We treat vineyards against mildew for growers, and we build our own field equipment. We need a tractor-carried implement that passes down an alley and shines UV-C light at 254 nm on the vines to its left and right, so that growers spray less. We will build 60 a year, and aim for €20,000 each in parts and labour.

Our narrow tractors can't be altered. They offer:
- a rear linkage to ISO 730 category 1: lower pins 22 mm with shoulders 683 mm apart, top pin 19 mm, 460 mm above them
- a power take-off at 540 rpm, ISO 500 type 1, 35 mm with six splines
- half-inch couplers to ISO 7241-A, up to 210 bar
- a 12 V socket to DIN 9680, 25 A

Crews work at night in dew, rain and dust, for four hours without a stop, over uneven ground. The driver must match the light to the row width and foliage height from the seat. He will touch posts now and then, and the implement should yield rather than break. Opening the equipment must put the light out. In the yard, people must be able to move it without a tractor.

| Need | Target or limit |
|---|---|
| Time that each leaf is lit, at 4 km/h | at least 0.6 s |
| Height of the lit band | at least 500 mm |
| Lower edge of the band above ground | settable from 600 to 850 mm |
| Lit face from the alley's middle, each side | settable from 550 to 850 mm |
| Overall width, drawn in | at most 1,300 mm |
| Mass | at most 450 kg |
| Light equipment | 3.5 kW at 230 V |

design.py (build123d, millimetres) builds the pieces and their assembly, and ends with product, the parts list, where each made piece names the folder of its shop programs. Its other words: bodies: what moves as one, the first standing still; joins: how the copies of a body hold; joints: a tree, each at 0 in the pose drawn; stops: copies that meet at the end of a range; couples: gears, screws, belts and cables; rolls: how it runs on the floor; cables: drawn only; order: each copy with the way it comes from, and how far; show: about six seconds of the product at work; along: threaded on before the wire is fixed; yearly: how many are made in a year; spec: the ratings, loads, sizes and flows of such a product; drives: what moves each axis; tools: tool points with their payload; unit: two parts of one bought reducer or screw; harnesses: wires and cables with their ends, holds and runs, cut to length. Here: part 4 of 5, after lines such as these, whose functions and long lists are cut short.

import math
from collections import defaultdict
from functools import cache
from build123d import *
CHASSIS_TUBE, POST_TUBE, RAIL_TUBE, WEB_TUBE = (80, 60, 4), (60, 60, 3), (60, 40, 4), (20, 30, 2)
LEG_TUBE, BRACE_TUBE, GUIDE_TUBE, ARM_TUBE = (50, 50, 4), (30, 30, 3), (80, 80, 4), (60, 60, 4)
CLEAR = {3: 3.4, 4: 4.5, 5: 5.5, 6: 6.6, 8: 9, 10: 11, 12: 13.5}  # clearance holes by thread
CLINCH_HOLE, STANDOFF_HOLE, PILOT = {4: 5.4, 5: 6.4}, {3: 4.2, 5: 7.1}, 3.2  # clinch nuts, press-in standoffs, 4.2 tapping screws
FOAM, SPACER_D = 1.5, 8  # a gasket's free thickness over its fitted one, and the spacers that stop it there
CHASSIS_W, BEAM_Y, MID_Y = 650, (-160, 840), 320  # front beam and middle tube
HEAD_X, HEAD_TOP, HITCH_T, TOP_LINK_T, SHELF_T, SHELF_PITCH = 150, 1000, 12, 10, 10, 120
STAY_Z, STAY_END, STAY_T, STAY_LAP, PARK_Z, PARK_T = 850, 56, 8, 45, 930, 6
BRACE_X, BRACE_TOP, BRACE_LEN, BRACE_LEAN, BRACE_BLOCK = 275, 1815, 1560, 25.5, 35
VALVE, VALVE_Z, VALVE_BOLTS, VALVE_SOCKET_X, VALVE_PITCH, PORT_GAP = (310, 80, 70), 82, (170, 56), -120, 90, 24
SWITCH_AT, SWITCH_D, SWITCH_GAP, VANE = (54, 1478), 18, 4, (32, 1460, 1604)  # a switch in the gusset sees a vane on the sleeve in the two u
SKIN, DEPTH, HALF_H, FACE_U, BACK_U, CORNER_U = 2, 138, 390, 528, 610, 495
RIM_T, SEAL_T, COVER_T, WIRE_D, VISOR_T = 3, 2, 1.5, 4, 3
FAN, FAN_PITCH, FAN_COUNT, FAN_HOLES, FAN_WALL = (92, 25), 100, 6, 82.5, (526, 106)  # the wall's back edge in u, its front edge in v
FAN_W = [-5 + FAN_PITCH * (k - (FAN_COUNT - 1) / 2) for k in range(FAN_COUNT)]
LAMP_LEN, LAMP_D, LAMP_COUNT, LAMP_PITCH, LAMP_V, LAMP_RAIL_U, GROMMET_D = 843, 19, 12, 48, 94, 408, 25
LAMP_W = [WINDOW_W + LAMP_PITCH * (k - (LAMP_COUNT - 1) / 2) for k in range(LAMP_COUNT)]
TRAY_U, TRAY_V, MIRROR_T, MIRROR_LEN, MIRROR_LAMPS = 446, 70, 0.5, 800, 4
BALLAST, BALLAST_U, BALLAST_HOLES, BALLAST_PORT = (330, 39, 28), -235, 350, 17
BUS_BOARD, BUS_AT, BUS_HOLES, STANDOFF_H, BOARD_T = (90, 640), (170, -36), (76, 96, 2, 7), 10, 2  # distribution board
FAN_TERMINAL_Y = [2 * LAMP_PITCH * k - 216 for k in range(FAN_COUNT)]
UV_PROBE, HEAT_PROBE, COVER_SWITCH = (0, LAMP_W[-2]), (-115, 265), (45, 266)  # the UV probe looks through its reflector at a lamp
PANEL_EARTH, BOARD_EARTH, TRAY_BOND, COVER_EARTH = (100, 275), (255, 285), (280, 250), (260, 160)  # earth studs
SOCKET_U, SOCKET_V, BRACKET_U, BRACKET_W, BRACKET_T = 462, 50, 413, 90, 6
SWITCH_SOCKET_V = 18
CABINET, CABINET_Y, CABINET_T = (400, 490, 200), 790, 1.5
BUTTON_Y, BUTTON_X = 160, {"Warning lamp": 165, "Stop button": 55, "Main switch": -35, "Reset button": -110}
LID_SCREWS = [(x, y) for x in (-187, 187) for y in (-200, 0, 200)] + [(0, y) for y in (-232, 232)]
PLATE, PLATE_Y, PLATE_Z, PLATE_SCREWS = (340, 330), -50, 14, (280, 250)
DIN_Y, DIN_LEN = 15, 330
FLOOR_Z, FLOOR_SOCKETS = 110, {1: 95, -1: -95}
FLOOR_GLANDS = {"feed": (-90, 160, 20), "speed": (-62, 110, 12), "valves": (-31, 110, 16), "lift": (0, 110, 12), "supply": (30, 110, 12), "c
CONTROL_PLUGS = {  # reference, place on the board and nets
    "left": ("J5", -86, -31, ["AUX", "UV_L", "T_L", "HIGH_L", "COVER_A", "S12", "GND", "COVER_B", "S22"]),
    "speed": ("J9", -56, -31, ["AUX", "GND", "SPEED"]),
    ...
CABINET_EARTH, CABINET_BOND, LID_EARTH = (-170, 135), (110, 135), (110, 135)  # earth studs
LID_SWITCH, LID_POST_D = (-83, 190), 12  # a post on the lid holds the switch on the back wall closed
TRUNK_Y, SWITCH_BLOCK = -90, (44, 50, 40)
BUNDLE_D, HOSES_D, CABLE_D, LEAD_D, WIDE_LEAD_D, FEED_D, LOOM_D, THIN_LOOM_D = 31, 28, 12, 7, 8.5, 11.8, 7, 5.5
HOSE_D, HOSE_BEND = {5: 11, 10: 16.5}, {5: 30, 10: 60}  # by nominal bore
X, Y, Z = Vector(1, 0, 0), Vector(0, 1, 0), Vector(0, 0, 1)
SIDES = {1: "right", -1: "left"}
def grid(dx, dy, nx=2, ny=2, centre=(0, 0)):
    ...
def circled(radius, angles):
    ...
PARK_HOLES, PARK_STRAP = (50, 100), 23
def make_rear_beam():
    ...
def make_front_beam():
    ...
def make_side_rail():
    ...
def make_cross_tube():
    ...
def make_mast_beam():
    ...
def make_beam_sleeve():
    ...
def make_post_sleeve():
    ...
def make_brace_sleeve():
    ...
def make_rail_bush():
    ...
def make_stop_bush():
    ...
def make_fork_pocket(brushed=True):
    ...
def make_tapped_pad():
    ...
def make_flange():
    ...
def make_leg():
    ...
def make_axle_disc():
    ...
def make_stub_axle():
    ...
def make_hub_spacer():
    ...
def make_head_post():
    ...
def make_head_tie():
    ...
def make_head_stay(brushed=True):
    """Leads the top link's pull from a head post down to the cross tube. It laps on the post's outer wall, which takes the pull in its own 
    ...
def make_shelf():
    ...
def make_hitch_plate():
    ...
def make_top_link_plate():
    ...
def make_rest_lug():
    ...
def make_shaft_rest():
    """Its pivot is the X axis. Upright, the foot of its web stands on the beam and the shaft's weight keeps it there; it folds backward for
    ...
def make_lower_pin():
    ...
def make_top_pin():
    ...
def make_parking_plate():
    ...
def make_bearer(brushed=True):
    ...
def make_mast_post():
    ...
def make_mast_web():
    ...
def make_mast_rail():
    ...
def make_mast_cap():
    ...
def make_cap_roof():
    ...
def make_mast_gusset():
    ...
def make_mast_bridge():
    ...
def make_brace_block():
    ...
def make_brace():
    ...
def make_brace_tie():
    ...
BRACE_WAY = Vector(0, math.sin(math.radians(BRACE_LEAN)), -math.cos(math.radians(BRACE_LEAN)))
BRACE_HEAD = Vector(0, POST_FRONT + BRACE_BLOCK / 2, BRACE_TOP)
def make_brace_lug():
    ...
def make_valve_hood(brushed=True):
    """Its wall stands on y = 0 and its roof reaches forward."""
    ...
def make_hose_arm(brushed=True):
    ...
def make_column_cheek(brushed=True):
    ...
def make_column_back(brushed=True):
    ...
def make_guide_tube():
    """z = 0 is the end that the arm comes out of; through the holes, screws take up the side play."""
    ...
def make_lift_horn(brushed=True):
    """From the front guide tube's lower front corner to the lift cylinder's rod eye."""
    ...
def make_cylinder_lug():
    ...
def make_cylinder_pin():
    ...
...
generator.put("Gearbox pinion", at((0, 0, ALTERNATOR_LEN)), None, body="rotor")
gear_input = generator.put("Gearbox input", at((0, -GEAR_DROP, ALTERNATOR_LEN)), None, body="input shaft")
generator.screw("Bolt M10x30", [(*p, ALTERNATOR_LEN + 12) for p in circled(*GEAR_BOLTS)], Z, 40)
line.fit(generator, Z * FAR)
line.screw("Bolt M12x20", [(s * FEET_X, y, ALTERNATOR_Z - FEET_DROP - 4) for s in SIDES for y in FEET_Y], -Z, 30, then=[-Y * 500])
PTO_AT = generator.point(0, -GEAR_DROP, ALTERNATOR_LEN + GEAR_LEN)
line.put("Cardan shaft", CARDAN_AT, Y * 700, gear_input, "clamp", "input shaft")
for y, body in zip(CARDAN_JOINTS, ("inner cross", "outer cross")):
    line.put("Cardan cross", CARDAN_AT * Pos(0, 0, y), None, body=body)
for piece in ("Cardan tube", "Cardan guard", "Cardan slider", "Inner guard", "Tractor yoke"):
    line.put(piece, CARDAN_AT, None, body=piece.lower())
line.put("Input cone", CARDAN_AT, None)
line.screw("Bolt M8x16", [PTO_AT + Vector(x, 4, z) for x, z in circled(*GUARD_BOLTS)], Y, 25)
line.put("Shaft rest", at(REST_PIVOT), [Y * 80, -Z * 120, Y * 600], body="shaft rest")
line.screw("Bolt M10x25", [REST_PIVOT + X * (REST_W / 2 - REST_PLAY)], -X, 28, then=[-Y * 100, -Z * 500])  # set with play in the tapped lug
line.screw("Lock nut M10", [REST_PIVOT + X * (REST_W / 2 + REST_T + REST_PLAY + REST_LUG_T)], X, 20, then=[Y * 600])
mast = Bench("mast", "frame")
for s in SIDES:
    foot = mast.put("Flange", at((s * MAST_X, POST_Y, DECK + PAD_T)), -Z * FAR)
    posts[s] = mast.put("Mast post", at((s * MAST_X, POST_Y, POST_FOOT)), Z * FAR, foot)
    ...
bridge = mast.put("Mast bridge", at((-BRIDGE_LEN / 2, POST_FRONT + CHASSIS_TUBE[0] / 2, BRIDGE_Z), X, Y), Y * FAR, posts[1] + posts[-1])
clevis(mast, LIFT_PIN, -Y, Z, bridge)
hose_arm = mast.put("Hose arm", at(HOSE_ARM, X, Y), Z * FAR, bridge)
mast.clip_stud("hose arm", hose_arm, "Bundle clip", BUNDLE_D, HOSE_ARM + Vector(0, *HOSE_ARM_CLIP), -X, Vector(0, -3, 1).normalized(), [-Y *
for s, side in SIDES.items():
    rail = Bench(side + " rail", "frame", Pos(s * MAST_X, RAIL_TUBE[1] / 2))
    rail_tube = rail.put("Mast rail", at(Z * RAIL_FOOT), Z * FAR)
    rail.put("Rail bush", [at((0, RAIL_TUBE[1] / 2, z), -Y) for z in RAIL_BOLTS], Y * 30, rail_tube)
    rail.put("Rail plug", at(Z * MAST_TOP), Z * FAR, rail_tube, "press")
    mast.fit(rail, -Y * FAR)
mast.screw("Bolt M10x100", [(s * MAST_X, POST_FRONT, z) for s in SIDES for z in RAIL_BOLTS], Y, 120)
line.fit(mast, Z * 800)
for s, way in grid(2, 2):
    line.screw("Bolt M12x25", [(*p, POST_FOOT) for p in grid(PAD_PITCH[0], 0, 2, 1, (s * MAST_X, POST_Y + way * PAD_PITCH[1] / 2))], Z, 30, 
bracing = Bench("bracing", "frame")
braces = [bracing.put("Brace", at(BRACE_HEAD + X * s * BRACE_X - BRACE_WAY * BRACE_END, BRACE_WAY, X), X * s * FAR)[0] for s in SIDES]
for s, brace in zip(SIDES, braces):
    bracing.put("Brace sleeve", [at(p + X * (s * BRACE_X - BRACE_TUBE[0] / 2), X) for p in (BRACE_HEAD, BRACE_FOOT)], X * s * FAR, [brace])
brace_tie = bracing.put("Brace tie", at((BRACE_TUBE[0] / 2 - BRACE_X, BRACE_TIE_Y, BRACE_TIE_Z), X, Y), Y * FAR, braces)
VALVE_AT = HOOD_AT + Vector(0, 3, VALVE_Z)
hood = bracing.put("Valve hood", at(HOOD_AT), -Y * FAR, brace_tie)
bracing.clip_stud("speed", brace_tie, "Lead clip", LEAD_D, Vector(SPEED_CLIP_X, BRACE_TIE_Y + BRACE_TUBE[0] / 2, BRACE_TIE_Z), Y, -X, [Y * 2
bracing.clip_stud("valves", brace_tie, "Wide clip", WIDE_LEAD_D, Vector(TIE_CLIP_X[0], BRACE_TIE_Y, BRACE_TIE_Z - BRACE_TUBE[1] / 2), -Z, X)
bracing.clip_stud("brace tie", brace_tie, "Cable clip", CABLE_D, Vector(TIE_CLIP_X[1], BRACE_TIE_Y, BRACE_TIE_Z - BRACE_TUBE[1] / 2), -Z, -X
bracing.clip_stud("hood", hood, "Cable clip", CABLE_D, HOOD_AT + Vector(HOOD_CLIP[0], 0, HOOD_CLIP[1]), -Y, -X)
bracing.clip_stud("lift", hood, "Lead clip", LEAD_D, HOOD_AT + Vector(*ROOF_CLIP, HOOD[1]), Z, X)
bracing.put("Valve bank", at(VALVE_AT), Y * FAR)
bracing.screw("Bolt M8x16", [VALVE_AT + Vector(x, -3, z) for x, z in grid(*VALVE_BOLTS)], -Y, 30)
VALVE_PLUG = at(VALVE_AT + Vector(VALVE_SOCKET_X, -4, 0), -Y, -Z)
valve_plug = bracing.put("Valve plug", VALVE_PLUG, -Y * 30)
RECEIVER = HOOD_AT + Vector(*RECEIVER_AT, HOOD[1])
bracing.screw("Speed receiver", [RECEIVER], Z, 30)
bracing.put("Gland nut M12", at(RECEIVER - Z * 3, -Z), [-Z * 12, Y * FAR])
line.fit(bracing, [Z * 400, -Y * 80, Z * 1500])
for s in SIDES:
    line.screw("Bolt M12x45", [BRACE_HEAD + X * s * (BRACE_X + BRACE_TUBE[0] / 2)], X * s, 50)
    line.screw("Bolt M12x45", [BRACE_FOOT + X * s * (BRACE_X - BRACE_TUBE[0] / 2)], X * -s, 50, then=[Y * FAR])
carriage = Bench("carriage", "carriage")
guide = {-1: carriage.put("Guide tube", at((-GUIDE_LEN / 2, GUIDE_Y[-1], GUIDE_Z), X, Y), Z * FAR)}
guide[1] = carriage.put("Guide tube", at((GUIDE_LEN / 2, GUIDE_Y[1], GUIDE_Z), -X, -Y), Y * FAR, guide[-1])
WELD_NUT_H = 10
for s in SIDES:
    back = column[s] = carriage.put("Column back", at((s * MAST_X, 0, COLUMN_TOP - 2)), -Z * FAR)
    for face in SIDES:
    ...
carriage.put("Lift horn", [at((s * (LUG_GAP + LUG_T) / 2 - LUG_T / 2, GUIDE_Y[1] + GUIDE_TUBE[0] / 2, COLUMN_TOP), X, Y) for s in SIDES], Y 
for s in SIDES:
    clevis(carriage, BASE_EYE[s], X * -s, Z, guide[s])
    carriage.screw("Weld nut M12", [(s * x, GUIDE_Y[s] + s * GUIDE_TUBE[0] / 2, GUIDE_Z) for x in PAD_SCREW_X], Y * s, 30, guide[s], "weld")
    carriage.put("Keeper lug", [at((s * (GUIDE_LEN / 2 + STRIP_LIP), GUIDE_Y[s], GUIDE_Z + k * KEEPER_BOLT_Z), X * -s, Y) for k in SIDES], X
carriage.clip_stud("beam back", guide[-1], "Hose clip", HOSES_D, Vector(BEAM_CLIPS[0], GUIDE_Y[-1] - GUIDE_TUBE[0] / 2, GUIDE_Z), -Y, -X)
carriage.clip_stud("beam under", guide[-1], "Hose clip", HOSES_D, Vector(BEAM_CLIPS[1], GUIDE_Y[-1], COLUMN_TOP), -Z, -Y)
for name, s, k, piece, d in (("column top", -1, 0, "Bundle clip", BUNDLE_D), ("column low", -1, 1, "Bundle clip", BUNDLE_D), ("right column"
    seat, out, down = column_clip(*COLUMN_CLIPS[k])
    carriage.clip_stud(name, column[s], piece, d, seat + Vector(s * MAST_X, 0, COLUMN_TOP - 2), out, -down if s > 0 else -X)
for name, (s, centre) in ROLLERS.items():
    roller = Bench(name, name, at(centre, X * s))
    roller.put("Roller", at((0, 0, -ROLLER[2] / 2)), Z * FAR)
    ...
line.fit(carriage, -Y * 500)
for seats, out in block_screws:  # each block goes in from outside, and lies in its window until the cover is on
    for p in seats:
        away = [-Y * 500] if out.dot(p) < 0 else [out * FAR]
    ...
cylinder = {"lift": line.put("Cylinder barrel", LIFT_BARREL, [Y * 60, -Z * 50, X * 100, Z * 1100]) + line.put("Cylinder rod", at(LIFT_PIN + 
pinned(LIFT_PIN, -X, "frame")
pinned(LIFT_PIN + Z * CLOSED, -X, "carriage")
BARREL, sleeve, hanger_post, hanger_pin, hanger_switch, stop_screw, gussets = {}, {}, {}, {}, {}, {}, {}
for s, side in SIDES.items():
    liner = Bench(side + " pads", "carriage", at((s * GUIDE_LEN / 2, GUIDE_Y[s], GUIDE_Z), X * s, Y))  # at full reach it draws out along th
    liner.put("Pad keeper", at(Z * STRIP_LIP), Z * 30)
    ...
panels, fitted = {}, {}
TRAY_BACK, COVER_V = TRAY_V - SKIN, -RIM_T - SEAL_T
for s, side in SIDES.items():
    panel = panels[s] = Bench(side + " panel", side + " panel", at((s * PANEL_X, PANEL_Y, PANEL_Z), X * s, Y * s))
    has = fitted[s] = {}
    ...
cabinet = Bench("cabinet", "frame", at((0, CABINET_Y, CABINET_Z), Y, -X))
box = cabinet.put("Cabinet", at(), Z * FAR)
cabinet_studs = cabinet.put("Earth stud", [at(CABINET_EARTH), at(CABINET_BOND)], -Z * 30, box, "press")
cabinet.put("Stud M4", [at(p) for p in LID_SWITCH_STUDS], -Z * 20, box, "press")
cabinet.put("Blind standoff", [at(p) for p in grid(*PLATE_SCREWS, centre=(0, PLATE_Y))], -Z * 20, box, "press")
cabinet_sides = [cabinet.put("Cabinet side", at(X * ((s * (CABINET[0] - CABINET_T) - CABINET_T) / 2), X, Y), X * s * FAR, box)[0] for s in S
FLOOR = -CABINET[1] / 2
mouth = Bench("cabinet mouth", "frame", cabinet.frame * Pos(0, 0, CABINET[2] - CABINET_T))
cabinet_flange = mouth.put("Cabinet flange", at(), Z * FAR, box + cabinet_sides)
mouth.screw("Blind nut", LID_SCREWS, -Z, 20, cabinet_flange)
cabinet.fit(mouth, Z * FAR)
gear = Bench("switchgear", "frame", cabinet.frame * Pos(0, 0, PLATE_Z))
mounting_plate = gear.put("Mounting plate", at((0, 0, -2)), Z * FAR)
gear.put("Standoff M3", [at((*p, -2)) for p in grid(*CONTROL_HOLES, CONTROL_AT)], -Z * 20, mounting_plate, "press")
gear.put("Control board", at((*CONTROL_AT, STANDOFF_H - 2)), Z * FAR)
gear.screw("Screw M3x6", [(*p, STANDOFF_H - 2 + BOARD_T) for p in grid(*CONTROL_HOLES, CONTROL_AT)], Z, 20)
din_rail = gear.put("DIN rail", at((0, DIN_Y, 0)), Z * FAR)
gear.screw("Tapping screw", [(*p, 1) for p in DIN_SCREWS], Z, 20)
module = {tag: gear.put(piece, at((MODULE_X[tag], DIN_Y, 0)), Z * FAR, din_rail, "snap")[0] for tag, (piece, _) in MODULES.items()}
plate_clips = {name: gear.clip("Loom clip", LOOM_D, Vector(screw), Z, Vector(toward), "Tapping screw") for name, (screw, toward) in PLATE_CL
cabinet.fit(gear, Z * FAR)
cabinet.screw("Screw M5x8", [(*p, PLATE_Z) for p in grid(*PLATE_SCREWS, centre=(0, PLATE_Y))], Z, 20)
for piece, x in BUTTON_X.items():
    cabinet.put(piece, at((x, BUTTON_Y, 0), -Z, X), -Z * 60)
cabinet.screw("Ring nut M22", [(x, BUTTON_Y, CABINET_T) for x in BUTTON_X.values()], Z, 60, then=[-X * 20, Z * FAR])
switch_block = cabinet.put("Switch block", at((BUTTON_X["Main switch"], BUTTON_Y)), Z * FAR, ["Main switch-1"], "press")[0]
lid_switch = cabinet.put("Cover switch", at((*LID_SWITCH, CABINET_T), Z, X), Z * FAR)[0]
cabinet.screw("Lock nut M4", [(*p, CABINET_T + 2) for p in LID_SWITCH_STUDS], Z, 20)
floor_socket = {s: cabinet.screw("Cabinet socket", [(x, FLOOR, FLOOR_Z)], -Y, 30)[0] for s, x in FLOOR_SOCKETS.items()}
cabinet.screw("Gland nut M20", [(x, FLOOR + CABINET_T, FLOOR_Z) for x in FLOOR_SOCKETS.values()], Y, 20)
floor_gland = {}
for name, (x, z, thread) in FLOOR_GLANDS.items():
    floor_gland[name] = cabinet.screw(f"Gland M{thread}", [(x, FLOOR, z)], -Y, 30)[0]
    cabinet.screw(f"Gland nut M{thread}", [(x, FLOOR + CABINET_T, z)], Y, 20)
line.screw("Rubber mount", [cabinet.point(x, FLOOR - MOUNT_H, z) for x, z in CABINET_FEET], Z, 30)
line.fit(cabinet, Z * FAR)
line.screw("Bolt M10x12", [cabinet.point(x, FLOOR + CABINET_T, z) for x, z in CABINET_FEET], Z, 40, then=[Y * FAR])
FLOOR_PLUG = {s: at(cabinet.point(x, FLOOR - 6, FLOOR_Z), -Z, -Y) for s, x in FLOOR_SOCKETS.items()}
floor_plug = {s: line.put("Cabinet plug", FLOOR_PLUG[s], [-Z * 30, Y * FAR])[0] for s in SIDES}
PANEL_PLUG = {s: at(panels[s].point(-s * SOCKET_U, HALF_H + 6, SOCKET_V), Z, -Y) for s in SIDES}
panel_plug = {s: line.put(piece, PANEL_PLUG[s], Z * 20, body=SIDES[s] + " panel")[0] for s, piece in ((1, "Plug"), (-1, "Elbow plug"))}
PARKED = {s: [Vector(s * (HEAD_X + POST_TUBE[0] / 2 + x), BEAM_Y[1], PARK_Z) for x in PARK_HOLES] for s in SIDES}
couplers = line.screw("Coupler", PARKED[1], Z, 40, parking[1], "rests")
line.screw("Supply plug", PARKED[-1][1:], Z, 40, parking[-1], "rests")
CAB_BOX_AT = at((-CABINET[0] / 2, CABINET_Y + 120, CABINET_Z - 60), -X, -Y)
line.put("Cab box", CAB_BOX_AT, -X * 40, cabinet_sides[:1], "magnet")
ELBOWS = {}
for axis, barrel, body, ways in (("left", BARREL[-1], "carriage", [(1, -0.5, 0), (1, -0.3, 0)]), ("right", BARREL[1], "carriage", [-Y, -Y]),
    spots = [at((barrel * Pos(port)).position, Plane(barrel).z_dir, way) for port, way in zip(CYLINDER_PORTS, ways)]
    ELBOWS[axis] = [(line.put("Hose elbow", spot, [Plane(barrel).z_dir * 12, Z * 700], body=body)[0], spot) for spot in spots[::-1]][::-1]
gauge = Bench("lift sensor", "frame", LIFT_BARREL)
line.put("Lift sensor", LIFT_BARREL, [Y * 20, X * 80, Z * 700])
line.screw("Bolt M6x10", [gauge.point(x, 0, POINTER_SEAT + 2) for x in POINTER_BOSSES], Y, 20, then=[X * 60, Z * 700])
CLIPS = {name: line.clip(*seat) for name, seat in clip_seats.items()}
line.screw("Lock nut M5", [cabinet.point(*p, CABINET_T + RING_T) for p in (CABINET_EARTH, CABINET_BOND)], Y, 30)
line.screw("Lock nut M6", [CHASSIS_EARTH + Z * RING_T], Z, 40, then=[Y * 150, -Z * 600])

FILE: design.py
line.screw("Bolt M6x10", [generator.point(ALTERNATOR_EARTH) + Y * RING_T], Y, 20, then=[-Z * 500])
line.gasket("Lid gasket", cabinet.frame * Pos(0, 0, CABINET[2] - (FOAM - 1) * SEAL_T / 2), cabinet_flange, "Short spacer", [cabinet.point(*p, CABINET[2]) for p in LID_SCREWS], Y)
lid = Bench("lid", "frame", cabinet.frame * Pos(0, 0, CABINET[2] + SEAL_T))
lid_sheet = lid.put("Cabinet lid", at(), Z * FAR)
lid.put("Lid post", at((*LID_SWITCH, 0), -Z), -Z * FAR, lid_sheet)
lid_stud = lid.put("Earth stud", at((*LID_EARTH, CABINET_T), -Z), Z * 20, lid_sheet, "press")
lid.screw("Lock nut M5", [(*LID_EARTH, -RING_T)], -Z, 20)
line.fit(lid, Y * FAR)
line.screw("Screw M5x12", [lid.point(*p, CABINET_T) for p in LID_SCREWS], Y, 20)


# 230 V, 15 A: alternator with its own breaker > RCBO Q1 > main switch > meter P1 > contactor K1, in line and neutral > X2, X3 > F1, F2 > lamp contactor K2
#              > panel cable > distribution board > a fused ballast for each lamp. F3 feeds the twelve fans from X3: they run on when K2 is out, and all is dead when K1 is.
# Meter:       P1 reports volts, hertz and watts, which the keypad shows. The controller keeps K1 and K2 out unless there are 207 to 253 V at 47 to 53 Hz,
#              and warns when the lamps draw 100 W too little, which is one dark lamp. The UV probes follow the lamps' ageing.
# Earth:       N and PE are linked at the alternator, which has a lead to the chassis. PE goes on from X1 to a stud in the cabinet and in each panel, and by a lead
#              to the lid and to each back cover; the seats of studs, fan screws, window frames and guards are masked in coating. The controller's 0 V is linked to X1.
#              In a panel cable the signal cores have their own sheath and a screen, earthed by both plugs' shells, between them and the mains.
# 12 V, 5 A:   tractor socket > fused plug > control board. AUX (1 A) feeds keypad, probes, speed, lift and hanger sensors and safety relay A1. A1's three contacts feed
#              VSAFE for the six valve coils, VK1 for K1, and VK2 for K2 with the beacon beside it. Each coil has a transistor of its own.
# Stop loops:  both stop buttons, both cover switches and the lid's switch lie in both of A1's channels. The reset passes the mirror contacts of K1 and K2, so it fails if one has welded.
# Lift limit:  unless both hanger switches see their vanes, the controller shuts the lowering valve at DROP on the lift sensor, and the reach valves below it;
#              a broken lead counts as a low hanger.
# Oil, 50 bar: tractor couplers > valve bank, open to the tank at rest > two hoses to each cylinder's over-centre valves.
#              A check valve in the tank port shuts if the couplers are swapped; the hoses bear the tractor's full pressure if the return is not coupled.

harnesses = []
EARTH = "green-yellow"


def harness(name, after, ends, runs, holds=None, **contents):
    harnesses.append({"name": name.capitalize(), "after": after, "ends": ends, "holds": holds or {}, "runs": runs, **contents})


def end(bench, on, by, where, out, row=None, **more):
    return {"on": on, "by": by, "at": bench.point(*where), "out": bench.way(*out), **({"row": bench.way(*row)} if row else {}), **more}


def hold(bench, where, along, **by):
    return {**by, "at": bench.point(*where), "along": bench.way(*along).normalized()}


def cable(kind, d, start, finish, cores=(), **more):
    """Cores are (net, colour, amps), on the same pin at both ends."""
    listed = {"cores": [[net, str(k), str(k), colour, amps] for k, (net, colour, amps) in enumerate(cores, 1)]} if cores else {}
    return {"kind": kind, "d": d, "from": start, "to": finish, **listed, **more}


def hose(start, finish, bore=5):
    return cable(f"black thermoplastic hydraulic hose SAE 100R18 DN{bore}, 210 bar, bend radius {HOSE_BEND[bore]}", HOSE_D[bore], start, finish)


def earth_lead(name, after, first, second, size, *run):
    harness(name, after, {"a": first, "b": second}, [["a", *run, "b"]], wires=[["PE", "a.1", "b.1", f"{size} mm2 flex {EARTH}", 0]])


def plug_end(socket, plug, spot, poles, angled=True):
    frame = Bench(plug, None, spot)
    return end(frame, socket, f"M23 {poles}", *((ELBOW_OUT, X) if angled else (Z * PLUG_LEN, Z)), drawn=plug)


def panel_cores(s):
    signals = CONTROL_PLUGS[SIDES[s]][3]
    return [("L", "brown", 7.3), ("N", "blue", 7.6), ("PE", EARTH, 0), ("FAN", "black", 0.3), *[(net, colour, 0.05) for net, colour in zip(signals, SIGNAL_COLOURS)]]


SIGNAL_COLOURS = ("red", "grey", "violet", "white", "orange", "pink", "yellow", "green", "brown", "turquoise", "black")

# Inside the panels
LOOM_V = TRAY_BACK - clip_eye(LOOM_D).Z
WIRED, CONTROLLER = list(CLIPS.values())[-1]["by"], "Control board-1"
HYBRID_PINS = circled(7, (15, 65, 115, 165)) + grid(2.2, 2.2, 3, 3, (0, -4.5))  # four power contacts, and nine for signals in a chamber of their own
LOOM_WIRES = [(1, None, "board.1"), (2, None, "board.2"), (3, None, "stud.1"), (3, "bond.1", "board.3"), (4, None, "board.4"),  # core; from where, if not from the socket; to where
              (5, None, "plus.1"), (5, "plus.1", "uv.1"), (5, "plus.1", "hanger.1"), (6, None, "uv.3"), (7, None, "heat.2"), (8, None, "hanger.3"), (9, None, "switch.1"), (10, None, "switch.2"),
              (11, None, "minus.1"), (11, "minus.1", "uv.2"), (11, "minus.1", "heat.1"), (11, "minus.1", "hanger.2"), (12, None, "switch.3"), (13, None, "switch.4")]
for s, side in SIDES.items():
    panel, has = panels[s], fitted[s]
    after, bus = has["sockets"][-1], has["board"][0]
    for k, (socket, ballast, w) in enumerate(zip(has["sockets"], has["ballasts"], LAMP_W), 1):
        port = lambda way, by: end(panel, ballast, by, (BALLAST_U + way * BALLAST[0] / 2, w + LAMP_PITCH / 2, TRAY_BACK - BALLAST_PORT), X * way, Y, keyed="by its place")
        harness(f"{side} lamp {k}", after, {"lamp": end(panel, socket, "lead", (SOCKET_FACE - SOCKET_LEN, w, LAMP_V), -X), "ballast": port(-1, "Mini-Fit 2x2")},
                [["lamp", 135, panel.point(-TRAY_U - 45, w + LAMP_PITCH / 4, TRAY_V), "ballast"]],
                cables=[cable("4x0.5 PTFE cable 600 V", 4.7, "lamp", "ballast", [(f"FILAMENT{i}", colour, 1.8) for i, colour in enumerate(("red", "orange", "white", "grey"), 1)])])
        harness(f"{side} ballast {k}", after, {"ballast": port(1, "Mini-Fit 1x3"), "board": {"board": bus, "ref": f"J{10 + k}", "out": panel.way(-X)}},
                [["ballast", 94, "tray", 98, "board"]], {"tray": hold(panel, (30, w + LAMP_PITCH / 2, TRAY_BACK - 3.1), X, by="tape", on=has["tray"])},
                cables=[cable("3x0.75 silicone cable", 5.7, "board", "ballast", [(f"L{k}", "brown", 0.6), ("N", "blue", 0.6), ("PE", EARTH, 0)])])
    for k, (fan, w, y) in enumerate(zip(has["fans"], FAN_W, FAN_TERMINAL_Y), 1):
        harness(f"{side} fan {k}", after, {"fan": end(panel, fan, "lead", FAN_PLANE.from_local_coords((36, w - 36, -SKIN - FAN[1])), -FAN_PLANE.z_dir),
                                           "board": {"board": bus, "ref": f"J{30 + k}", "out": panel.way(X)}},
                [["fan", 115, "edge", 102, "tray", 98, "board"]],
                {name: hold(panel, (u, BUS_AT[1] + y - 10, TRAY_BACK - 2.4), -X, by="tape", on=has["tray"]) for name, u in (("edge", 410), ("tray", 310))},
                cables=[cable("2x0.5 PTFE cable", 4.2, "board", "fan", [("N", "blue", 0.05), ("FAN", "black", 0.05)])])
    earth_lead(f"{side} cover earth", after, end(panel, has["studs"][1], "ring M5", (*TRAY_BOND, TRAY_BACK), X, -Z), end(panel, has["cover stud"][0], "ring M5", (*COVER_EARTH, COVER_V), X, Z), 2.5,
               280, panel.point(355, 245, 48), panel.point(390, 200, 30), panel.point(340, 160, 12))
    ends = {"socket": end(panel, has["socket"][0], "lead", (-s * SOCKET_U, HALF_H - SOCKET_NECK, SOCKET_V), -Y,
                          pins={str(k): panel.point(-s * SOCKET_U + u, HALF_H - SOCKET_NECK, SOCKET_V + v) for k, (u, v) in enumerate(HYBRID_PINS, 1)}),
            "heat": end(panel, has["heat"][0], "lead", (HEAT_PROBE[0], HEAT_PROBE[1] + 24, TRAY_BACK - 3), Y, X, pitch=2),
            "uv": end(panel, has["uv"][0], "lead", (*UV_PROBE, TRAY_V - 22), -Z, X, pitch=2),
            "hanger": end(panel, has["switch socket"][0], "lead", (0, HALF_H - 10, SWITCH_SOCKET_V), -Y, Z, pitch=2),
            "switch": end(panel, has["switch"][0], "ferrule", (COVER_SWITCH[0], COVER_SWITCH[1] + 10, TRAY_BACK - 12), Y, X, pitch=5),
            "stud": end(panel, has["studs"][0], "ring M5", (*PANEL_EARTH, TRAY_BACK), Y, -Z),
            "bond": end(panel, has["studs"][2], "ring M5", (*BOARD_EARTH, TRAY_BACK), Y, -Z),
            "board": {"board": bus, "ref": "J1", "out": panel.way(Y)}}
    splices = {name: hold(panel, (u, LOOM_W, LOOM_V), X, by="splice", body=panel.body) for name, u in zip(("plus", "minus"), LOOM_SPLICES[s])}
    takers = sorted({"heat": HEAT_PROBE[0], "uv": UV_PROBE[0], "switch": COVER_SWITCH[0], "stud": PANEL_EARTH[0], "board": BUS_AT[0], "bond": BOARD_EARTH[0]}.items(), key=lambda taker: s * taker[1])
    holds = {**{f"clip {k}": clip for k, clip in enumerate(has["clips"], 1)}, **{"to " + name: hold(panel, (u - s * 35, LOOM_W, LOOM_V), X) for name, u in takers[:-1]}}
    along = {name: spot["at"].Y for name, spot in {**holds, **splices}.items()}
    trunk = sorted(along, key=along.get)
    spans = [word for a, b in zip(trunk, trunk[1:]) for word in (round(along[b] - along[a]) + 2, b)]
    harness(f"{side} panel loom", after, {**ends, **splices},
            [["socket", 122, trunk[0], *spans, {1: 140, -1: 182}[s], takers[-1][0]], *[["to " + name, 230 if name == "uv" else 75, name] for name, _ in takers[:-1]], ["to uv", 90, "hanger"]], holds,
            wires=[[net, start or f"socket.{pin}", to, f"{1.5 if pin <= 3 else 0.5} mm2 PTFE 600 V {colour}", amps]
                   for pin, start, to in LOOM_WIRES for net, colour, amps in [panel_cores(s)[pin - 1]]])
    sensor, seat = hanger_switch[s]
    harness(f"{side} hanger switch", WIRED, {"switch": end(seat, sensor, "lead", Z * (SWITCH_LEN - SWITCH_PROUD), Z), "panel": end(panel, has["switch socket"][0], "M12 3", (0, HALF_H + 13, SWITCH_SOCKET_V), Y, X)},
            [["switch", 215, "panel"]], cables=[cable("3x0.25 PUR cable", 4.2, "switch", "panel", [panel_cores(s)[pin - 1] for pin in (5, 11, 8)])])

# Inside the cabinet
TOP, FOOT, TERMINAL_Z, COIL_Z = 1, -1, PLATE_Z + 26, PLATE_Z + 44


def terminal(tag, face, z=TERMINAL_Z, x=0, pitch=9):
    return end(cabinet, module[tag], "ferrule", (MODULE_X[tag] + x, DIN_Y + face * MODULE_H / 2, z), Y * face, X, pitch=pitch)


def board_plug(name, **more):
    return {"board": CONTROLLER, "ref": CONTROL_PLUGS[name][0], "keyed": "coding pins", **more}


def jumper(name, length, first, second, size, *cores, via=()):
    harness(name, WIRED, {"a": first, "b": second}, [["a", length, *[cabinet.point(*p) for p in via], "b"]],
            wires=[[net, f"a.{k}", f"b.{k}", f"{size} mm2 flex {colour}", amps] for k, (net, colour, amps) in enumerate(cores, 1)])


def isolator(face, x, z=35):
    return end(cabinet, switch_block, "ferrule", (BUTTON_X["Main switch"] + x, BUTTON_Y + face * SWITCH_BLOCK[1] / 2, z), Y * face, X)


LIVE, NEUTRAL, LAMPS = ("L", "brown", 15.2), ("N", "blue", 15.2), ("L", "brown", 7.3)
jumper("switch feed", 125, terminal("Q1", TOP, pitch=18), end(cabinet, switch_block, "ferrule", (BUTTON_X["Main switch"] - SWITCH_BLOCK[0] / 2, BUTTON_Y - 8, 45), -X, -Y, pitch=18), 4, LIVE, NEUTRAL)
jumper("switched neutral", 85, isolator(FOOT, -11, 45), terminal("P1", TOP, x=-4.5), 4, NEUTRAL)
jumper("switched line", 96, isolator(FOOT, 11, 45), terminal("P1", TOP, x=4.5), 4, LIVE)


def link(name, face, first, second, size, core, extra=0):
    """A wire in an arch between two terminals of one face, each given as (module, x, z)."""
    (a, xa, za), (b, xb, zb) = first, second
    span = abs(MODULE_X[b] + xb - MODULE_X[a] - xa)
    rise = 14 + 0.35 * span + extra
    jumper(name, round(1.15 * span + 1.25 * rise), terminal(a, face, za, xa), terminal(b, face, zb, xb), size, core,
           via=[((MODULE_X[a] + xa + MODULE_X[b] + xb) / 2, DIN_Y + face * (MODULE_H / 2 + rise), (za + zb) / 2)])


link("metered line", FOOT, ("P1", 4.5, TERMINAL_Z), ("K1", -2, TERMINAL_Z), 4, LIVE)
link("metered neutral", FOOT, ("P1", -4.5, TERMINAL_Z), ("K1", 6, TERMINAL_Z), 4, NEUTRAL, 6)
link("neutral to X2", TOP, ("K1", 6, TERMINAL_Z), ("X2", 4.5, TERMINAL_Z), 4, NEUTRAL)
link("line to X3", TOP, ("K1", -2, TERMINAL_Z), ("X3", 4.5, COIL_Z), 4, LIVE)
link("line to F3", TOP, ("X3", 4.5, TERMINAL_Z), ("F3", -4.5, TERMINAL_Z), 4, ("L", "brown", 0.6))
link("line to F1", FOOT, ("X3", 2.5, TERMINAL_Z), ("F1", 6.5, TERMINAL_Z), 4, LAMPS)
link("line to F2", FOOT, ("X3", -4.5, TERMINAL_Z), ("F2", 0, TERMINAL_Z), 4, LAMPS, 6)
link("lamp line F2", TOP, ("F2", 0, TERMINAL_Z), ("K2", -4.5, TERMINAL_Z), 1.5, LAMPS)
link("lamp line F1", TOP, ("F1", 0, TERMINAL_Z), ("K2", 4.5, TERMINAL_Z), 1.5, LAMPS, 4)
earth_lead("cabinet earth", WIRED, terminal("X1", TOP), end(cabinet, cabinet_studs[0], "ring M5", (*CABINET_EARTH, CABINET_T), X, Z), 4, 105)
earth_lead("lid earth", WIRED, end(cabinet, cabinet_studs[1], "ring M5", (*CABINET_BOND, CABINET_T), Y, Z), end(lid, lid_stud[0], "ring M5", (*LID_EARTH, 0), -Y, -Z), 4,
           340, *[cabinet.point(LID_EARTH[0], y, z) for y, z in ((170, 45), (120, 100), (45, 145), (75, 190))])
earth_lead("chassis earth", WIRED, end(generator, "Alternator-1", "ring M6", ALTERNATOR_EARTH, -Y, Z), end(line, chassis_stud[0], "ring M6", CHASSIS_EARTH, -Y, Z), 6, 275)


def socket_back(s, offset):
    return end(cabinet, floor_socket[s], "lead", (FLOOR_SOCKETS[s] + s * offset, FLOOR + SOCKET_NECK, FLOOR_Z), Y, Z, pitch=3.2 if offset > 0 else 1.9)


TRUNK_Z = PLATE_Z + clip_eye(LOOM_D).Z
SOURCES = {"K2": 0, "X2": 1, "X1": 2, "F3": 3}  # which of a panel's cores each gives
harness("panel outputs", WIRED, {**{side: socket_back(s, 4.5) for s, side in SIDES.items()}, **{tag: terminal(tag, FOOT, PLATE_Z + 14 if tag == "X1" else TERMINAL_Z) for tag in SOURCES},
                                 "fans": hold(cabinet, (38, TRUNK_Y, TRUNK_Z), X, by="splice")},
        [["left", 155, "left clip", 65, "to X1", 58, "clip", 39, "to X2", 33, "to F3", 42, "fans", 57, "to K2", 85, "right clip", 155, "right"], *[["to " + tag, 70, tag] for tag in SOURCES]],
        {**{name: plate_clips[name] for name in ("left clip", "clip", "right clip")}, **{"to " + tag: hold(cabinet, (MODULE_X[tag] + shift, TRUNK_Y, TRUNK_Z), X) for tag, shift in zip(SOURCES, (12, -10, 10, 2))}},
        wires=[["FAN", "F3.1", "fans.1", "0.75 mm2 flex black", 0.6],
               *[[net, "fans.1" if net == "FAN" else f"{tag}.{1 + (s > 0)}", f"{side}.{k + 1}", f"{0.75 if net == 'FAN' else 1.5} mm2 flex {colour}", amps]
                 for s, side in SIDES.items() for tag, k in SOURCES.items() for net, colour, amps in [panel_cores(s)[k]]]])
for s, side in SIDES.items():
    harness(side + " signals", WIRED, {"socket": socket_back(s, -4.5), "board": board_plug(side)}, [["socket", 95, "board"]],
            wires=[[net, f"socket.{k + 4}", f"board.{k}", f"0.5 mm2 {colour}", amps] for k, (net, colour, amps) in enumerate(panel_cores(s)[4:], 1)])
harness("safety relay", WIRED, {"board": board_plug("relay"), "relay": terminal("A1", FOOT, COIL_Z - 4, pitch=3.8)}, [["board", 125, "relay"]],
        wires=[[net, f"board.{k}", f"relay.{k}", f"{0.75 if net in ('+12V', 'VSAFE') else 0.5} mm2 {colour}", 3.5 if net in ("+12V", "VSAFE") else 0.3]
               for k, (net, colour) in enumerate(zip(CONTROL_PLUGS["relay"][3], SIGNAL_COLOURS), 1)])
harness("contactor coils", WIRED, {"board": board_plug("coils"), **{tag: terminal(tag, FOOT, COIL_Z, pitch=8) for tag in ("K1", "K2")}},  # coil, then mirror contact
        [["board", 75, "fork"], ["fork", 115, "K1"], ["fork", 105, "K2"]], {"fork": hold(cabinet, (20, TRUNK_Y - 5, COIL_Z + 20), Y)},
        wires=[[net, f"board.{k + 1}", f"K{1 + k // 4}.{1 + k % 4}", f"0.75 mm2 {SIGNAL_COLOURS[k % 4]}", 0.2] for k, net in enumerate(CONTROL_PLUGS["coils"][3])])
harness("meter", WIRED, {"board": board_plug("meter"), "meter": terminal("P1", FOOT, COIL_Z, pitch=5), "earth": terminal("X1", FOOT, TERMINAL_Z + 3)},
        [["board", 95, "fork"], {"via": ["fork", 80, "meter"], "cover": "twisted"}, ["fork", 115, "earth"]], {"fork": hold(cabinet, (-62, TRUNK_Y - 10, COIL_Z - 4), (-1, 0.6, 0))},
        wires=[["RS_A", "board.1", "meter.1", "0.5 mm2 600 V white", 0.05], ["RS_B", "board.2", "meter.2", "0.5 mm2 600 V violet", 0.05], ["GND>PE", "board.3", "earth.1", f"1.5 mm2 flex {EARTH}", 0]])
BUTTON_PINS = ("lid.1", "stop.2", "lid.3", "stop.4", "reset.1", "reset.2", "beacon.1", "beacon.2")  # the lid's switch lies before the stop button
BUTTONS = {"reset": "Reset button", "stop": "Stop button", "beacon": "Warning lamp"}
harness("buttons", WIRED, {"board": board_plug("buttons"), "lid": end(cabinet, lid_switch, "ferrule", (LID_SWITCH[0], LID_SWITCH[1] + 10, CABINET_T + 12), Y, X, pitch=5), **{name: end(cabinet, piece + "-1", "ferrule", (BUTTON_X[piece], BUTTON_Y + 9.5, 32), Y, Z, pitch=4) for name, piece in BUTTONS.items()}},
        [["board", 175, "wall low", 97, "wall middle", 97, "wall high", 120, "roof 1", 170, "roof 2", 115, "roof 3", 95, "beacon"], ["roof 1", 90, "reset"], ["roof 1", 92, "lid"], ["roof 2", 90, "stop"]],
        {**{name: hold(cabinet, (5 - CABINET[0] / 2, y, 60), Y, by="tape", on=cabinet_sides[1]) for name, y in (("wall low", -40), ("wall middle", 55), ("wall high", 150))},
         **{f"roof {k}": hold(cabinet, (BUTTON_X[piece] - 40, CABINET[1] / 2 - 5, 40), X, by="tape", on=box[0]) for k, piece in enumerate(BUTTONS.values(), 1)}},
        wires=[*[[net, f"board.{k}", pin, f"0.5 mm2 {colour}", 0.2] for k, (net, pin, colour) in enumerate(zip(CONTROL_PLUGS["buttons"][3], BUTTON_PINS, SIGNAL_COLOURS), 1)],
               ["LID_A", "lid.2", "stop.1", "0.5 mm2 red", 0.2], ["LID_B", "lid.4", "stop.3", "0.5 mm2 violet", 0.2]])


# From the cabinet's glands
def through(name):
    x, z, _ = FLOOR_GLANDS[name]
    return hold(cabinet, (x, FLOOR - 8, z), -Y, by=floor_gland[name])


def on_brace(s, z, d):
    spot = BRACE_HEAD + BRACE_WAY * ((z - BRACE_TOP) / BRACE_WAY.Z) + X * s * (BRACE_X - (BRACE_TUBE[0] + d) / 2 - 0.3)
    return hold(line, spot, Y, tie=braces[s < 0])


def strapped(s, d, face):
    """On or under a parking plate, until the driver takes it to the tractor."""
    return hold(line, (s * (HEAD_X + POST_TUBE[0] / 2 + PARK_STRAP), BEAM_Y[1], PARK_Z - PARK_T / 2 + face * ((PARK_T + d) / 2 + 0.3)), Y, tie=parking[s][0])


def lead(name, kind, far, amps, before, beyond, **holds):
    cores = list(zip(CONTROL_PLUGS[name][3], SIGNAL_COLOURS, amps))
    harness(name + " lead", WIRED, {"board": board_plug(name, fitted_in_place=True), "far": far}, [["board", 105, "gland", *before, "clip", *beyond, "far"]],
            {"gland": through(name), "clip": CLIPS[name], **holds}, cables=[cable(kind, {12: LEAD_D, 16: WIDE_LEAD_D}[FLOOR_GLANDS[name][2]] - 0.1, "board", "far", cores)])


lead("speed", "3x0.5 screened cable", end(line, "Speed receiver-1", "lead", RECEIVER - Z * 14, -Z), [0.1] * 3, [680, (55, 780, 975), (-100, 560, 1060)], [141])
lead("lift", "3x0.5 screened cable", end(gauge, "Lift sensor-1", "lead", SENSOR_OUTLET, Z), [0.1] * 3, [720, (0, 800, 985), (5, 620, 1120), (5, 545, 1330)], [235])
lead("valves", "7x0.75 cable", plug_end("Valve bank-1", valve_plug[0], VALVE_PLUG, 7), [1] * 6 + [3], [660, (28, 780, 990), (-120, 580, 1130)], [170])

lead("supply", "2x1.5 cable", end(line, "Supply plug-1", "mould", PARKED[-1][1] + Z * 70, Z), [4, 4], [315, (-32, 945, 990), (-80, 945, 965), (-130, 885, 880)],
     [1060, (-150, 905, 560), (-195, 890, 450), (-230, 810, 440), (-230, 745, 560), (-222, 765, 860), "parked",
      1100, (-235, 905, 860), (-250, 915, 600), (-275, 945, 520), (-295, 965, 620), (-285, 935, 1000), (-280, 885, 1050)], parked=strapped(-1, LEAD_D, -1))
lead("cab", "8x0.25 screened twisted-pair cable", end(Bench("keypad", None, CAB_BOX_AT), "Cab box-1", "lead", (0, -CAB_BOX[1] / 2 - 20, CAB_BOX[2] / 2), -Y), [0.1] * 8, [295],
     [950, (-180, 890, 540), (-205, 830, 470), (-205, 760, 560), (-205, 765, 880), "parked", 1210, (-205, 915, 880), (-210, 935, 560), (-220, 985, 490), (-230, 1030, 580)],
     parked=strapped(-1, WIDE_LEAD_D, 1))
harness("generator feed", WIRED, {"alternator": end(generator, "Alternator-1", "lead", FEED_OUTLET, Z), "strip": {"by": "strip", **hold(cabinet, (-95, -130, 125), (0, 1, -0.7))},
                                  "Q1": terminal("Q1", FOOT, pitch=18), "X1": terminal("X1", FOOT, COIL_Z)},
        [["alternator", 490, "brace", 310, "head", 225, "gland", 135, "strip"], ["strip", 135, "Q1"], ["strip", 160, "X1"]],
        {"brace": on_brace(1, 860, FEED_D), "head": CLIPS["feed"], "gland": through("feed")},
        cables=[cable("3x4 cable", FEED_D, "alternator", "strip", [LIVE, NEUTRAL, ("PE", EARTH, 0)])],
        wires=[[net, f"strip.{k}", to, f"4 mm2 {colour}", amps] for k, (to, (net, colour, amps)) in enumerate((("Q1.1", LIVE), ("Q1.2", NEUTRAL), ("X1.1", ("PE", EARTH, 0))), 1)])


# Hoses, and the cables that follow the panels
def cylinder_port(axis, k):
    elbow, spot = ELBOWS[axis][k]
    return end(Bench(elbow, None, spot), elbow, "fitting", ELBOW_TIP, X)


def valve_port(axis, k):
    return end(line, "Valve bank-1", "fitting", VALVE_AT + VALVE_PORTS[axis] + X * (PORT_GAP * (k - 0.5)), -Z)


def panel_cable(s):
    ends = {"panel": plug_end(fitted[s]["socket"][0], panel_plug[s], PANEL_PLUG[s], 13, s < 0), "cabinet": plug_end(floor_socket[s], floor_plug[s], FLOOR_PLUG[s], 13)}
    cores = [(net, colour if k < 4 else colour + " 0.25 mm2", amps) for k, (net, colour, amps) in enumerate(panel_cores(s))]
    return ends, cable("13x1 hybrid robot cable 600 V: four power cores, nine signal cores of 0.25 screened and sheathed apart", CABLE_D - 0.2, "cabinet", "panel", cores)


for k, name in enumerate(("pressure", "tank")):
    harness(name + " hose", WIRED, {"valve": end(line, "Valve bank-1", "fitting", VALVE_AT + VALVE_INLET + Z * (40 * k - 20), X), "coupler": end(line, couplers[k], "fitting", PARKED[1][k] + Z * 50, Z)},
            [["valve", 415 - 25 * k, (200 + 10 * k, 420, 1285 + 40 * k), (225 + 20 * k, 475, 1220), "brace",
              340 + 30 * k, "parked", 880, *[(PARKED[1][k].X, y, z) for y, z in ((1080, 990), (1090, 1140), (950, 1190))], "coupler"]],
            {"brace": {**on_brace(1, 990 + 60 * k, HOSE_D[10]), "along": Vector(0, 0.6, -0.8)}, "parked": strapped(1, HOSE_D[10], 2 * k - 1)}, cables=[hose("valve", "coupler", 10)])
    harness(f"lift hose {k + 1}", WIRED, {"cylinder": cylinder_port("lift", k), "valve": valve_port("lift", k)},
            [["cylinder", 450 - 60 * k, (45 * k - 100, 285, 1220), (40 * k - 125, 340, 1155), "valve"]], cables=[hose("cylinder", "valve")])

REACH_HOSES = [(side, k) for side in SIDES.values() for k in range(2)]
ends, left_cable = panel_cable(-1)
harness("lift loop", WIRED, {**ends, **{f"{side} cylinder {k}": cylinder_port(side, k) for side, k in REACH_HOSES}, **{f"{side} valve {k}": valve_port(side, k) for side, k in REACH_HOSES}},
        [*[[f"left cylinder {k}", 120 - 41 * k, "pair"] for k in range(2)], *[[f"right cylinder {k}", 175 + 15 * k, "crown"] for k in range(2)],
         {"via": ["pair", 170, "crown"], "cover": "sleeve"},
         {"via": ["crown", 81, "beam back", 275, (70, -200, 1560), "beam under", 335, (-190, -180, 1550), "column top"], "cover": "sleeve"},
         ["panel", 1120, (-620, -450, 1200), (-510, -400, 1030), (-395, -290, 1180), (-370, -200, 1440), (-300, -160, 1500), "column top"],
         {"via": ["column top", 160, "column low", 1080, (-185, -140, 880), (-10, -190, 715), (135, -170, 860), "hose arm", 315, "manifold"], "cover": "sleeve"},
         *[["manifold", 295 if side == "right" else 330 - 15 * k, f"{side} valve {k}"] for side, k in REACH_HOSES], ["manifold", 305, "brace tie", 500, "cabinet"]],
        {**{name: CLIPS[name] for name in ("beam back", "beam under", "column top", "column low", "hose arm", "brace tie")}, "pair": hold(line, (30, -195, 1846), (1, -0.3, 0)),
         "crown": hold(line, (138, -215, 1730), (0, 0.1, -1)), "manifold": hold(line, (80, 160, 1170), (-0.2, 1, 0))},
        cables=[left_cable, *[hose(f"{side} cylinder {k}", f"{side} valve {k}") for side, k in REACH_HOSES]])
ends, right_cable = panel_cable(1)
harness("right panel cable", WIRED, ends,
        [["panel", 955, (520, -330, 1410), (440, -380, 1250), (370, -330, 1070), (340, -200, 1150), "right column",
          870, (-20, -60, 1250), (-110, 120, 1380), (-200, 290, 1410), "hood", 365, "brace", 385, "cabinet"]],
        {"right column": CLIPS["right column"], "hood": CLIPS["hood"], "brace": on_brace(-1, 1020, CABLE_D)}, cables=[right_cable])


def copies(name, piece):
    return [place * piece for place in places[name]]


if __name__ == "__main__":
    assembly = Compound(children=[
        *copies("Rear beam", make_rear_beam()),  # Rear beam
        *copies("Front beam", make_front_beam()),  # Front beam
        *copies("Side rail", make_side_rail()),  # Side rail
        *copies("Cross tube", make_cross_tube()),  # Cross tube
        *copies("Mast beam", make_mast_beam()),  # Mast beam
        *copies("Tapped pad", make_tapped_pad()),  # Tapped pad
        *copies("Flange", make_flange()),  # Flange
        *copies("Leg", make_leg()),  # Leg
        *copies("Axle disc", make_axle_disc()),  # Axle disc
        *copies("Stub axle", make_stub_axle()),  # Stub axle
        *copies("Head post", make_head_post()),  # Head post
        *copies("Head tie", make_head_tie()),  # Head tie
        *copies("Head stay", make_head_stay()),  # Head stay
        *copies("Shelf", make_shelf()),  # Shelf
        *copies("Hitch plate", make_hitch_plate()),  # Hitch plate
        *copies("Top link plate", make_top_link_plate()),  # Top link plate
        *copies("Mast post", make_mast_post()),  # Mast post
        *copies("Mast gusset", make_mast_gusset()),  # Mast gusset
        *copies("Mast bridge", make_mast_bridge()),  # Mast bridge
        *copies("Brace block", make_brace_block()),  # Brace block
        *copies("Brace lug", make_brace_lug()),  # Brace lug
        *copies("Guide tube", make_guide_tube()),  # Guide tube
        *copies("Lift horn", make_lift_horn()),  # Lift horn
        *copies("Cylinder lug", make_cylinder_lug()),  # Cylinder lug
        *copies("Arm", make_arm()),  # Arm
        *copies("Right link", make_right_link()),  # Right link
        *copies("Left link", make_left_link()),  # Left link
        *copies("Sleeve", make_sleeve()),  # Sleeve
        *copies("Hanger", make_hanger()),  # Hanger
        *copies("Stop bush", make_stop_bush()),  # Stop bush
        *copies("Paddle", make_paddle()),  # Paddle
        *copies("Fork pocket", make_fork_pocket()),  # Fork pocket
        *copies("Beam sleeve", make_beam_sleeve()),  # Beam sleeve
        *copies("Post sleeve", make_post_sleeve()),  # Post sleeve
        *copies("Brace sleeve", make_brace_sleeve()),  # Brace sleeve
        *copies("Parking plate", make_parking_plate()),  # Parking plate
        *copies("Mast web", make_mast_web()),  # Mast web
        *copies("Mast cap", make_mast_cap()),  # Mast cap
        *copies("Cap roof", make_cap_roof()),  # Cap roof
        *copies("Brace", make_brace()),  # Brace
        *copies("Brace tie", make_brace_tie()),  # Brace tie
        *copies("Valve hood", make_valve_hood()),  # Valve hood
        *copies("Hose arm", make_hose_arm()),  # Hose arm
        *copies("Column cheek", make_column_cheek()),  # Column cheek
        *copies("Column back", make_column_back()),  # Column back
        *copies("Right cheek", make_right_cheek()),  # Right cheek
        *copies("Left cheek", make_left_cheek()),  # Left cheek
        *copies("Link cap", make_link_cap()),  # Link cap
        *copies("Hanger cap", make_hanger_cap()),  # Hanger cap
        *copies("Pointer", make_pointer()),  # Pointer
        *copies("Hanger foot", make_hanger_foot()),  # Hanger foot
        *copies("Hanger gusset", make_hanger_gusset()),  # Hanger gusset
        *copies("Panel bracket", make_panel_bracket()),  # Panel bracket
        *copies("Mirrored bracket", make_mirrored_bracket()),  # Mirrored bracket
        *copies("Rest lug", make_rest_lug()),  # Rest lug
        *copies("Shaft rest", make_shaft_rest()),  # Shaft rest
        *copies("Keeper lug", make_keeper_lug()),  # Keeper lug
        *copies("Pad keeper", make_pad_keeper()),  # Pad keeper
        *copies("Block cover", make_block_cover()),  # Block cover
        *copies("Thrust disc", make_thrust_disc()),  # Thrust disc
        *copies("Vane", make_vane()),  # Vane
        *copies("Bearer", make_bearer()),  # Bearer
        *copies("Mast rail", make_mast_rail()),  # Mast rail
        *copies("Rail bush", make_rail_bush()),  # Rail bush
        *copies("Hub spacer", make_hub_spacer()),  # Hub spacer
        *copies("Roller sleeve", make_roller_sleeve()),  # Roller sleeve
        *copies("Lower pin", make_lower_pin()),  # Lower pin
        *copies("Top pin", make_top_pin()),  # Top pin
        *copies("Cylinder pin", make_cylinder_pin()),  # Cylinder pin
        *copies("Slide block", make_slide_block()),  # Slide block
        *copies("Wear pad", make_wear_pad()),  # Wear pad
        *copies("Roller", make_roller()),  # Roller
        *copies("Buffer", make_buffer()),  # Buffer
        *copies("Cover gasket", make_cover_gasket()),  # Cover gasket
        *copies("Window gasket", make_window_gasket()),  # Window gasket
        *copies("Lid gasket", make_lid_gasket()),  # Lid gasket
        *copies("Right scale", make_right_scale()),  # Right scale
        *copies("Left scale", make_left_scale()),  # Left scale
        *copies("Guard upright", make_guard_upright()),  # Guard upright
        *copies("Guard wire", make_guard_wire()),  # Guard wire
        *copies("Shell", make_shell()),  # Shell
        *copies("End cap", make_end_cap()),  # End cap
        *copies("Fan cap", make_fan_cap()),  # Fan cap
        *copies("Fan wall", make_fan_wall()),  # Fan wall
        *copies("Tray", make_tray()),  # Tray
        *copies("Nut plate", make_nut_plate()),  # Nut plate
        *copies("Cover post", make_cover_post()),  # Cover post
        *copies("Rim", make_rim()),  # Rim
        *copies("Back cover", make_back_cover()),  # Back cover
        *copies("Window frame", make_window_frame()),  # Window frame
        *copies("Visor", make_visor()),  # Visor
        *copies("Skirt", make_skirt()),  # Skirt
        *copies("Fender", make_fender()),  # Fender
        *copies("Lamp rail", make_lamp_rail()),  # Lamp rail
        *copies("Lamp keeper", make_lamp_keeper()),  # Lamp keeper
        *copies("Guard rib", make_guard_rib()),  # Guard rib
        *copies("Reflector", make_reflector()),  # Reflector
        *copies("Cabinet", make_cabinet()),  # Cabinet
        *copies("Cabinet side", make_cabinet_side()),  # Cabinet side
        *copies("Cabinet flange", make_cabinet_flange()),  # Cabinet flange
        *copies("Cabinet lid", make_cabinet_lid()),  # Cabinet lid
        *copies("Lid post", make_lid_post()),  # Lid post
        *copies("Mounting plate", make_mounting_plate()),  # Mounting plate
        *copies("Distribution board", make_distribution_board()),  # Distribution board
        *copies("Control board", make_control_board()),  # Control board
        *copies("Bolt M12x20", hex_bolt(12, 20)),  # Bolt M12x20
        *copies("Bolt M12x25", hex_bolt(12, 25)),  # Bolt M12x25
        *copies("Bolt M12x35", hex_bolt(12, 35)),  # Bolt M12x35
        *copies("Bolt M12x45", hex_bolt(12, 45)),  # Bolt M12x45
        *copies("Bolt M12x80", hex_bolt(12, 80)),  # Bolt M12x80
        *copies("Bolt M12x90", hex_bolt(12, 90)),  # Bolt M12x90
        *copies("Bolt M10x12", hex_bolt(10, 12)),  # Bolt M10x12
        *copies("Bolt M10x16", hex_bolt(10, 16)),  # Bolt M10x16
        *copies("Bolt M10x25", hex_bolt(10, 25)),  # Bolt M10x25
        *copies("Bolt M10x30", hex_bolt(10, 30)),  # Bolt M10x30
        *copies("Bolt M10x100", hex_bolt(10, 100)),  # Bolt M10x100
        *copies("Bolt M8x16", hex_bolt(8, 16)),  # Bolt M8x16
        *copies("Bolt M8x20", hex_bolt(8, 20)),  # Bolt M8x20
        *copies("Bolt M6x10", hex_bolt(6, 10)),  # Bolt M6x10
        *copies("Bolt M6x16", hex_bolt(6, 16)),  # Bolt M6x16
        *copies("Screw M3x6", button_screw(3, 6)),  # Screw M3x6
        *copies("Screw M4x6", button_screw(4, 6)),  # Screw M4x6
        *copies("Screw M4x8", button_screw(4, 8)),  # Screw M4x8
        *copies("Screw M4x10", button_screw(4, 10)),  # Screw M4x10
        *copies("Screw M5x8", button_screw(5, 8)),  # Screw M5x8
        *copies("Screw M5x12", button_screw(5, 12)),  # Screw M5x12
        *copies("Stop screw", cap_screw(10, 12)),  # Stop screw
        *copies("Tapping screw", make_tapping_screw()),  # Tapping screw
        *copies("Lock nut M4", lock_nut(4)),  # Lock nut M4
        *copies("Lock nut M5", lock_nut(5)),  # Lock nut M5

        *copies("Lock nut M6", lock_nut(6)),  # Lock nut M6
        *copies("Lock nut M8", lock_nut(8)),  # Lock nut M8
        *copies("Lock nut M10", lock_nut(10)),  # Lock nut M10
        *copies("Lock nut M12", lock_nut(12)),  # Lock nut M12
        *copies("Lock nut M20", lock_nut(20)),  # Lock nut M20
        *copies("Earth stud", stud(5, 12)),  # Earth stud
        *copies("Stud M4", stud(4, 10)),  # Stud M4
        *copies("Thin nut M12", nut(12, 6)),  # Thin nut M12
        *copies("Washer M16", ring(17, 30, 3)),  # Washer M16
        *copies("Washer M20", ring(21, 37, 3)),  # Washer M20
        *copies("Pin clip", make_pin_clip()),  # Pin clip
        *copies("Clinch nut M4", clinch_nut(4, 7.9)),  # Clinch nut M4
        *copies("Clinch nut M5", clinch_nut(5, 8.7)),  # Clinch nut M5
        *copies("Standoff M3", ring(3, STANDOFF_HOLE[3], STANDOFF_H)),  # Standoff M3
        *copies("Bearing inner ring", make_bearing_inner_ring()),  # Bearing inner ring
        *copies("Bearing outer ring", make_bearing_outer_ring()),  # Bearing outer ring
        *copies("Weld nut M12", nut(12, WELD_NUT_H, 19)),  # Weld nut M12
        *copies("Weld stud", weld_stud(6, 10, STUD_FLANGE[0])),  # Weld stud
        *copies("Cover stud", weld_stud(*COVER_STUD)),  # Cover stud
        *copies("Blind nut", make_blind_nut()),  # Blind nut
        *copies("Blind standoff", make_blind_standoff()),  # Blind standoff
        *copies("Short spacer", ring(5.3, SPACER_D, SEAL_T)),  # Short spacer
        *copies("Long spacer", ring(5.3, SPACER_D, WIRE_D)),  # Long spacer
        *copies("Shim ring", ring(16.1, 22, 1)),  # Shim ring
        *copies("Linch pin", make_linch_pin()),  # Linch pin
        *copies("Hanger pin", make_hanger_pin()),  # Hanger pin
        *copies("Lifting eye", make_lifting_eye()),  # Lifting eye
        *copies("Leg plug", tube_plug(LEG_TUBE)),  # Leg plug
        *copies("Rail plug", tube_plug(RAIL_TUBE)),  # Rail plug
        *copies("Arm nose", make_arm_nose()),  # Arm nose
        *copies("Fender plug", make_fender_plug()),  # Fender plug
        *copies("Rubber mount", make_rubber_mount()),  # Rubber mount
        *copies("Loom clip", p_clip(LOOM_D, CLEAR[4])),  # Loom clip
        *copies("Thin clip", p_clip(THIN_LOOM_D, CLEAR[4])),  # Thin clip
        *copies("Gland M12", gland(12, LEAD_D)),  # Gland M12
        *copies("Gland M16", gland(16, WIDE_LEAD_D)),  # Gland M16
        *copies("Gland M20", gland(20, FEED_D)),  # Gland M20
        *copies("Gland nut M12", nut(12, 4, 17)),  # Gland nut M12
        *copies("Gland nut M16", nut(16, 4, 20)),  # Gland nut M16
        *copies("Switch nut", nut(SWITCH_D, 4, 24)),  # Switch nut
        *copies("Gland nut M20", nut(20, 4, 24)),  # Gland nut M20
        *copies("Ring nut M22", ring(22, 30, 6)),  # Ring nut M22
        *copies("Tyre", make_tyre()),  # Tyre
        *copies("Wheel rim", make_wheel_rim()),  # Wheel rim
        *copies("Alternator", make_alternator()),  # Alternator
        *copies("Alternator cover", make_alternator_cover()),  # Alternator cover
        *copies("Alternator rotor", make_alternator_rotor()),  # Alternator rotor
        *copies("Gearbox", make_gearbox()),  # Gearbox
        *copies("Gearbox pinion", make_gearbox_pinion()),  # Gearbox pinion
        *copies("Gearbox input", make_gearbox_input()),  # Gearbox input
        *copies("Cardan shaft", make_cardan_shaft()),  # Cardan shaft
        *copies("Cardan guard", make_cardan_guard()),  # Cardan guard
        *copies("Cardan cross", make_cardan_cross()),  # Cardan cross
        *copies("Cardan tube", make_cardan_tube()),  # Cardan tube
        *copies("Cardan slider", make_cardan_slider()),  # Cardan slider
        *copies("Tractor yoke", make_tractor_yoke()),  # Tractor yoke
        *copies("Inner guard", make_inner_guard()),  # Inner guard
        *copies("Input cone", make_input_cone()),  # Input cone
        *copies("Cylinder barrel", make_cylinder_barrel()),  # Cylinder barrel
        *copies("Cylinder rod", make_cylinder_rod()),  # Cylinder rod
        *copies("Valve bank", make_valve_bank()),  # Valve bank
        *copies("Coupler", make_coupler()),  # Coupler
        *copies("Supply plug", make_supply_plug()),  # Supply plug
        *copies("Cab box", make_cab_box()),  # Cab box
        *copies("Speed receiver", make_speed_receiver()),  # Speed receiver
        *copies("Lamp", make_lamp()),  # Lamp
        *copies("Lamp socket", make_lamp_socket()),  # Lamp socket
        *copies("Grommet", make_grommet()),  # Grommet
        *copies("Ballast", make_ballast()),  # Ballast
        *copies("Fan", make_fan()),  # Fan
        *copies("UV probe", make_uv_probe()),  # UV probe
        *copies("Heat probe", make_heat_probe()),  # Heat probe
        *copies("Cover switch", make_cover_switch()),  # Cover switch
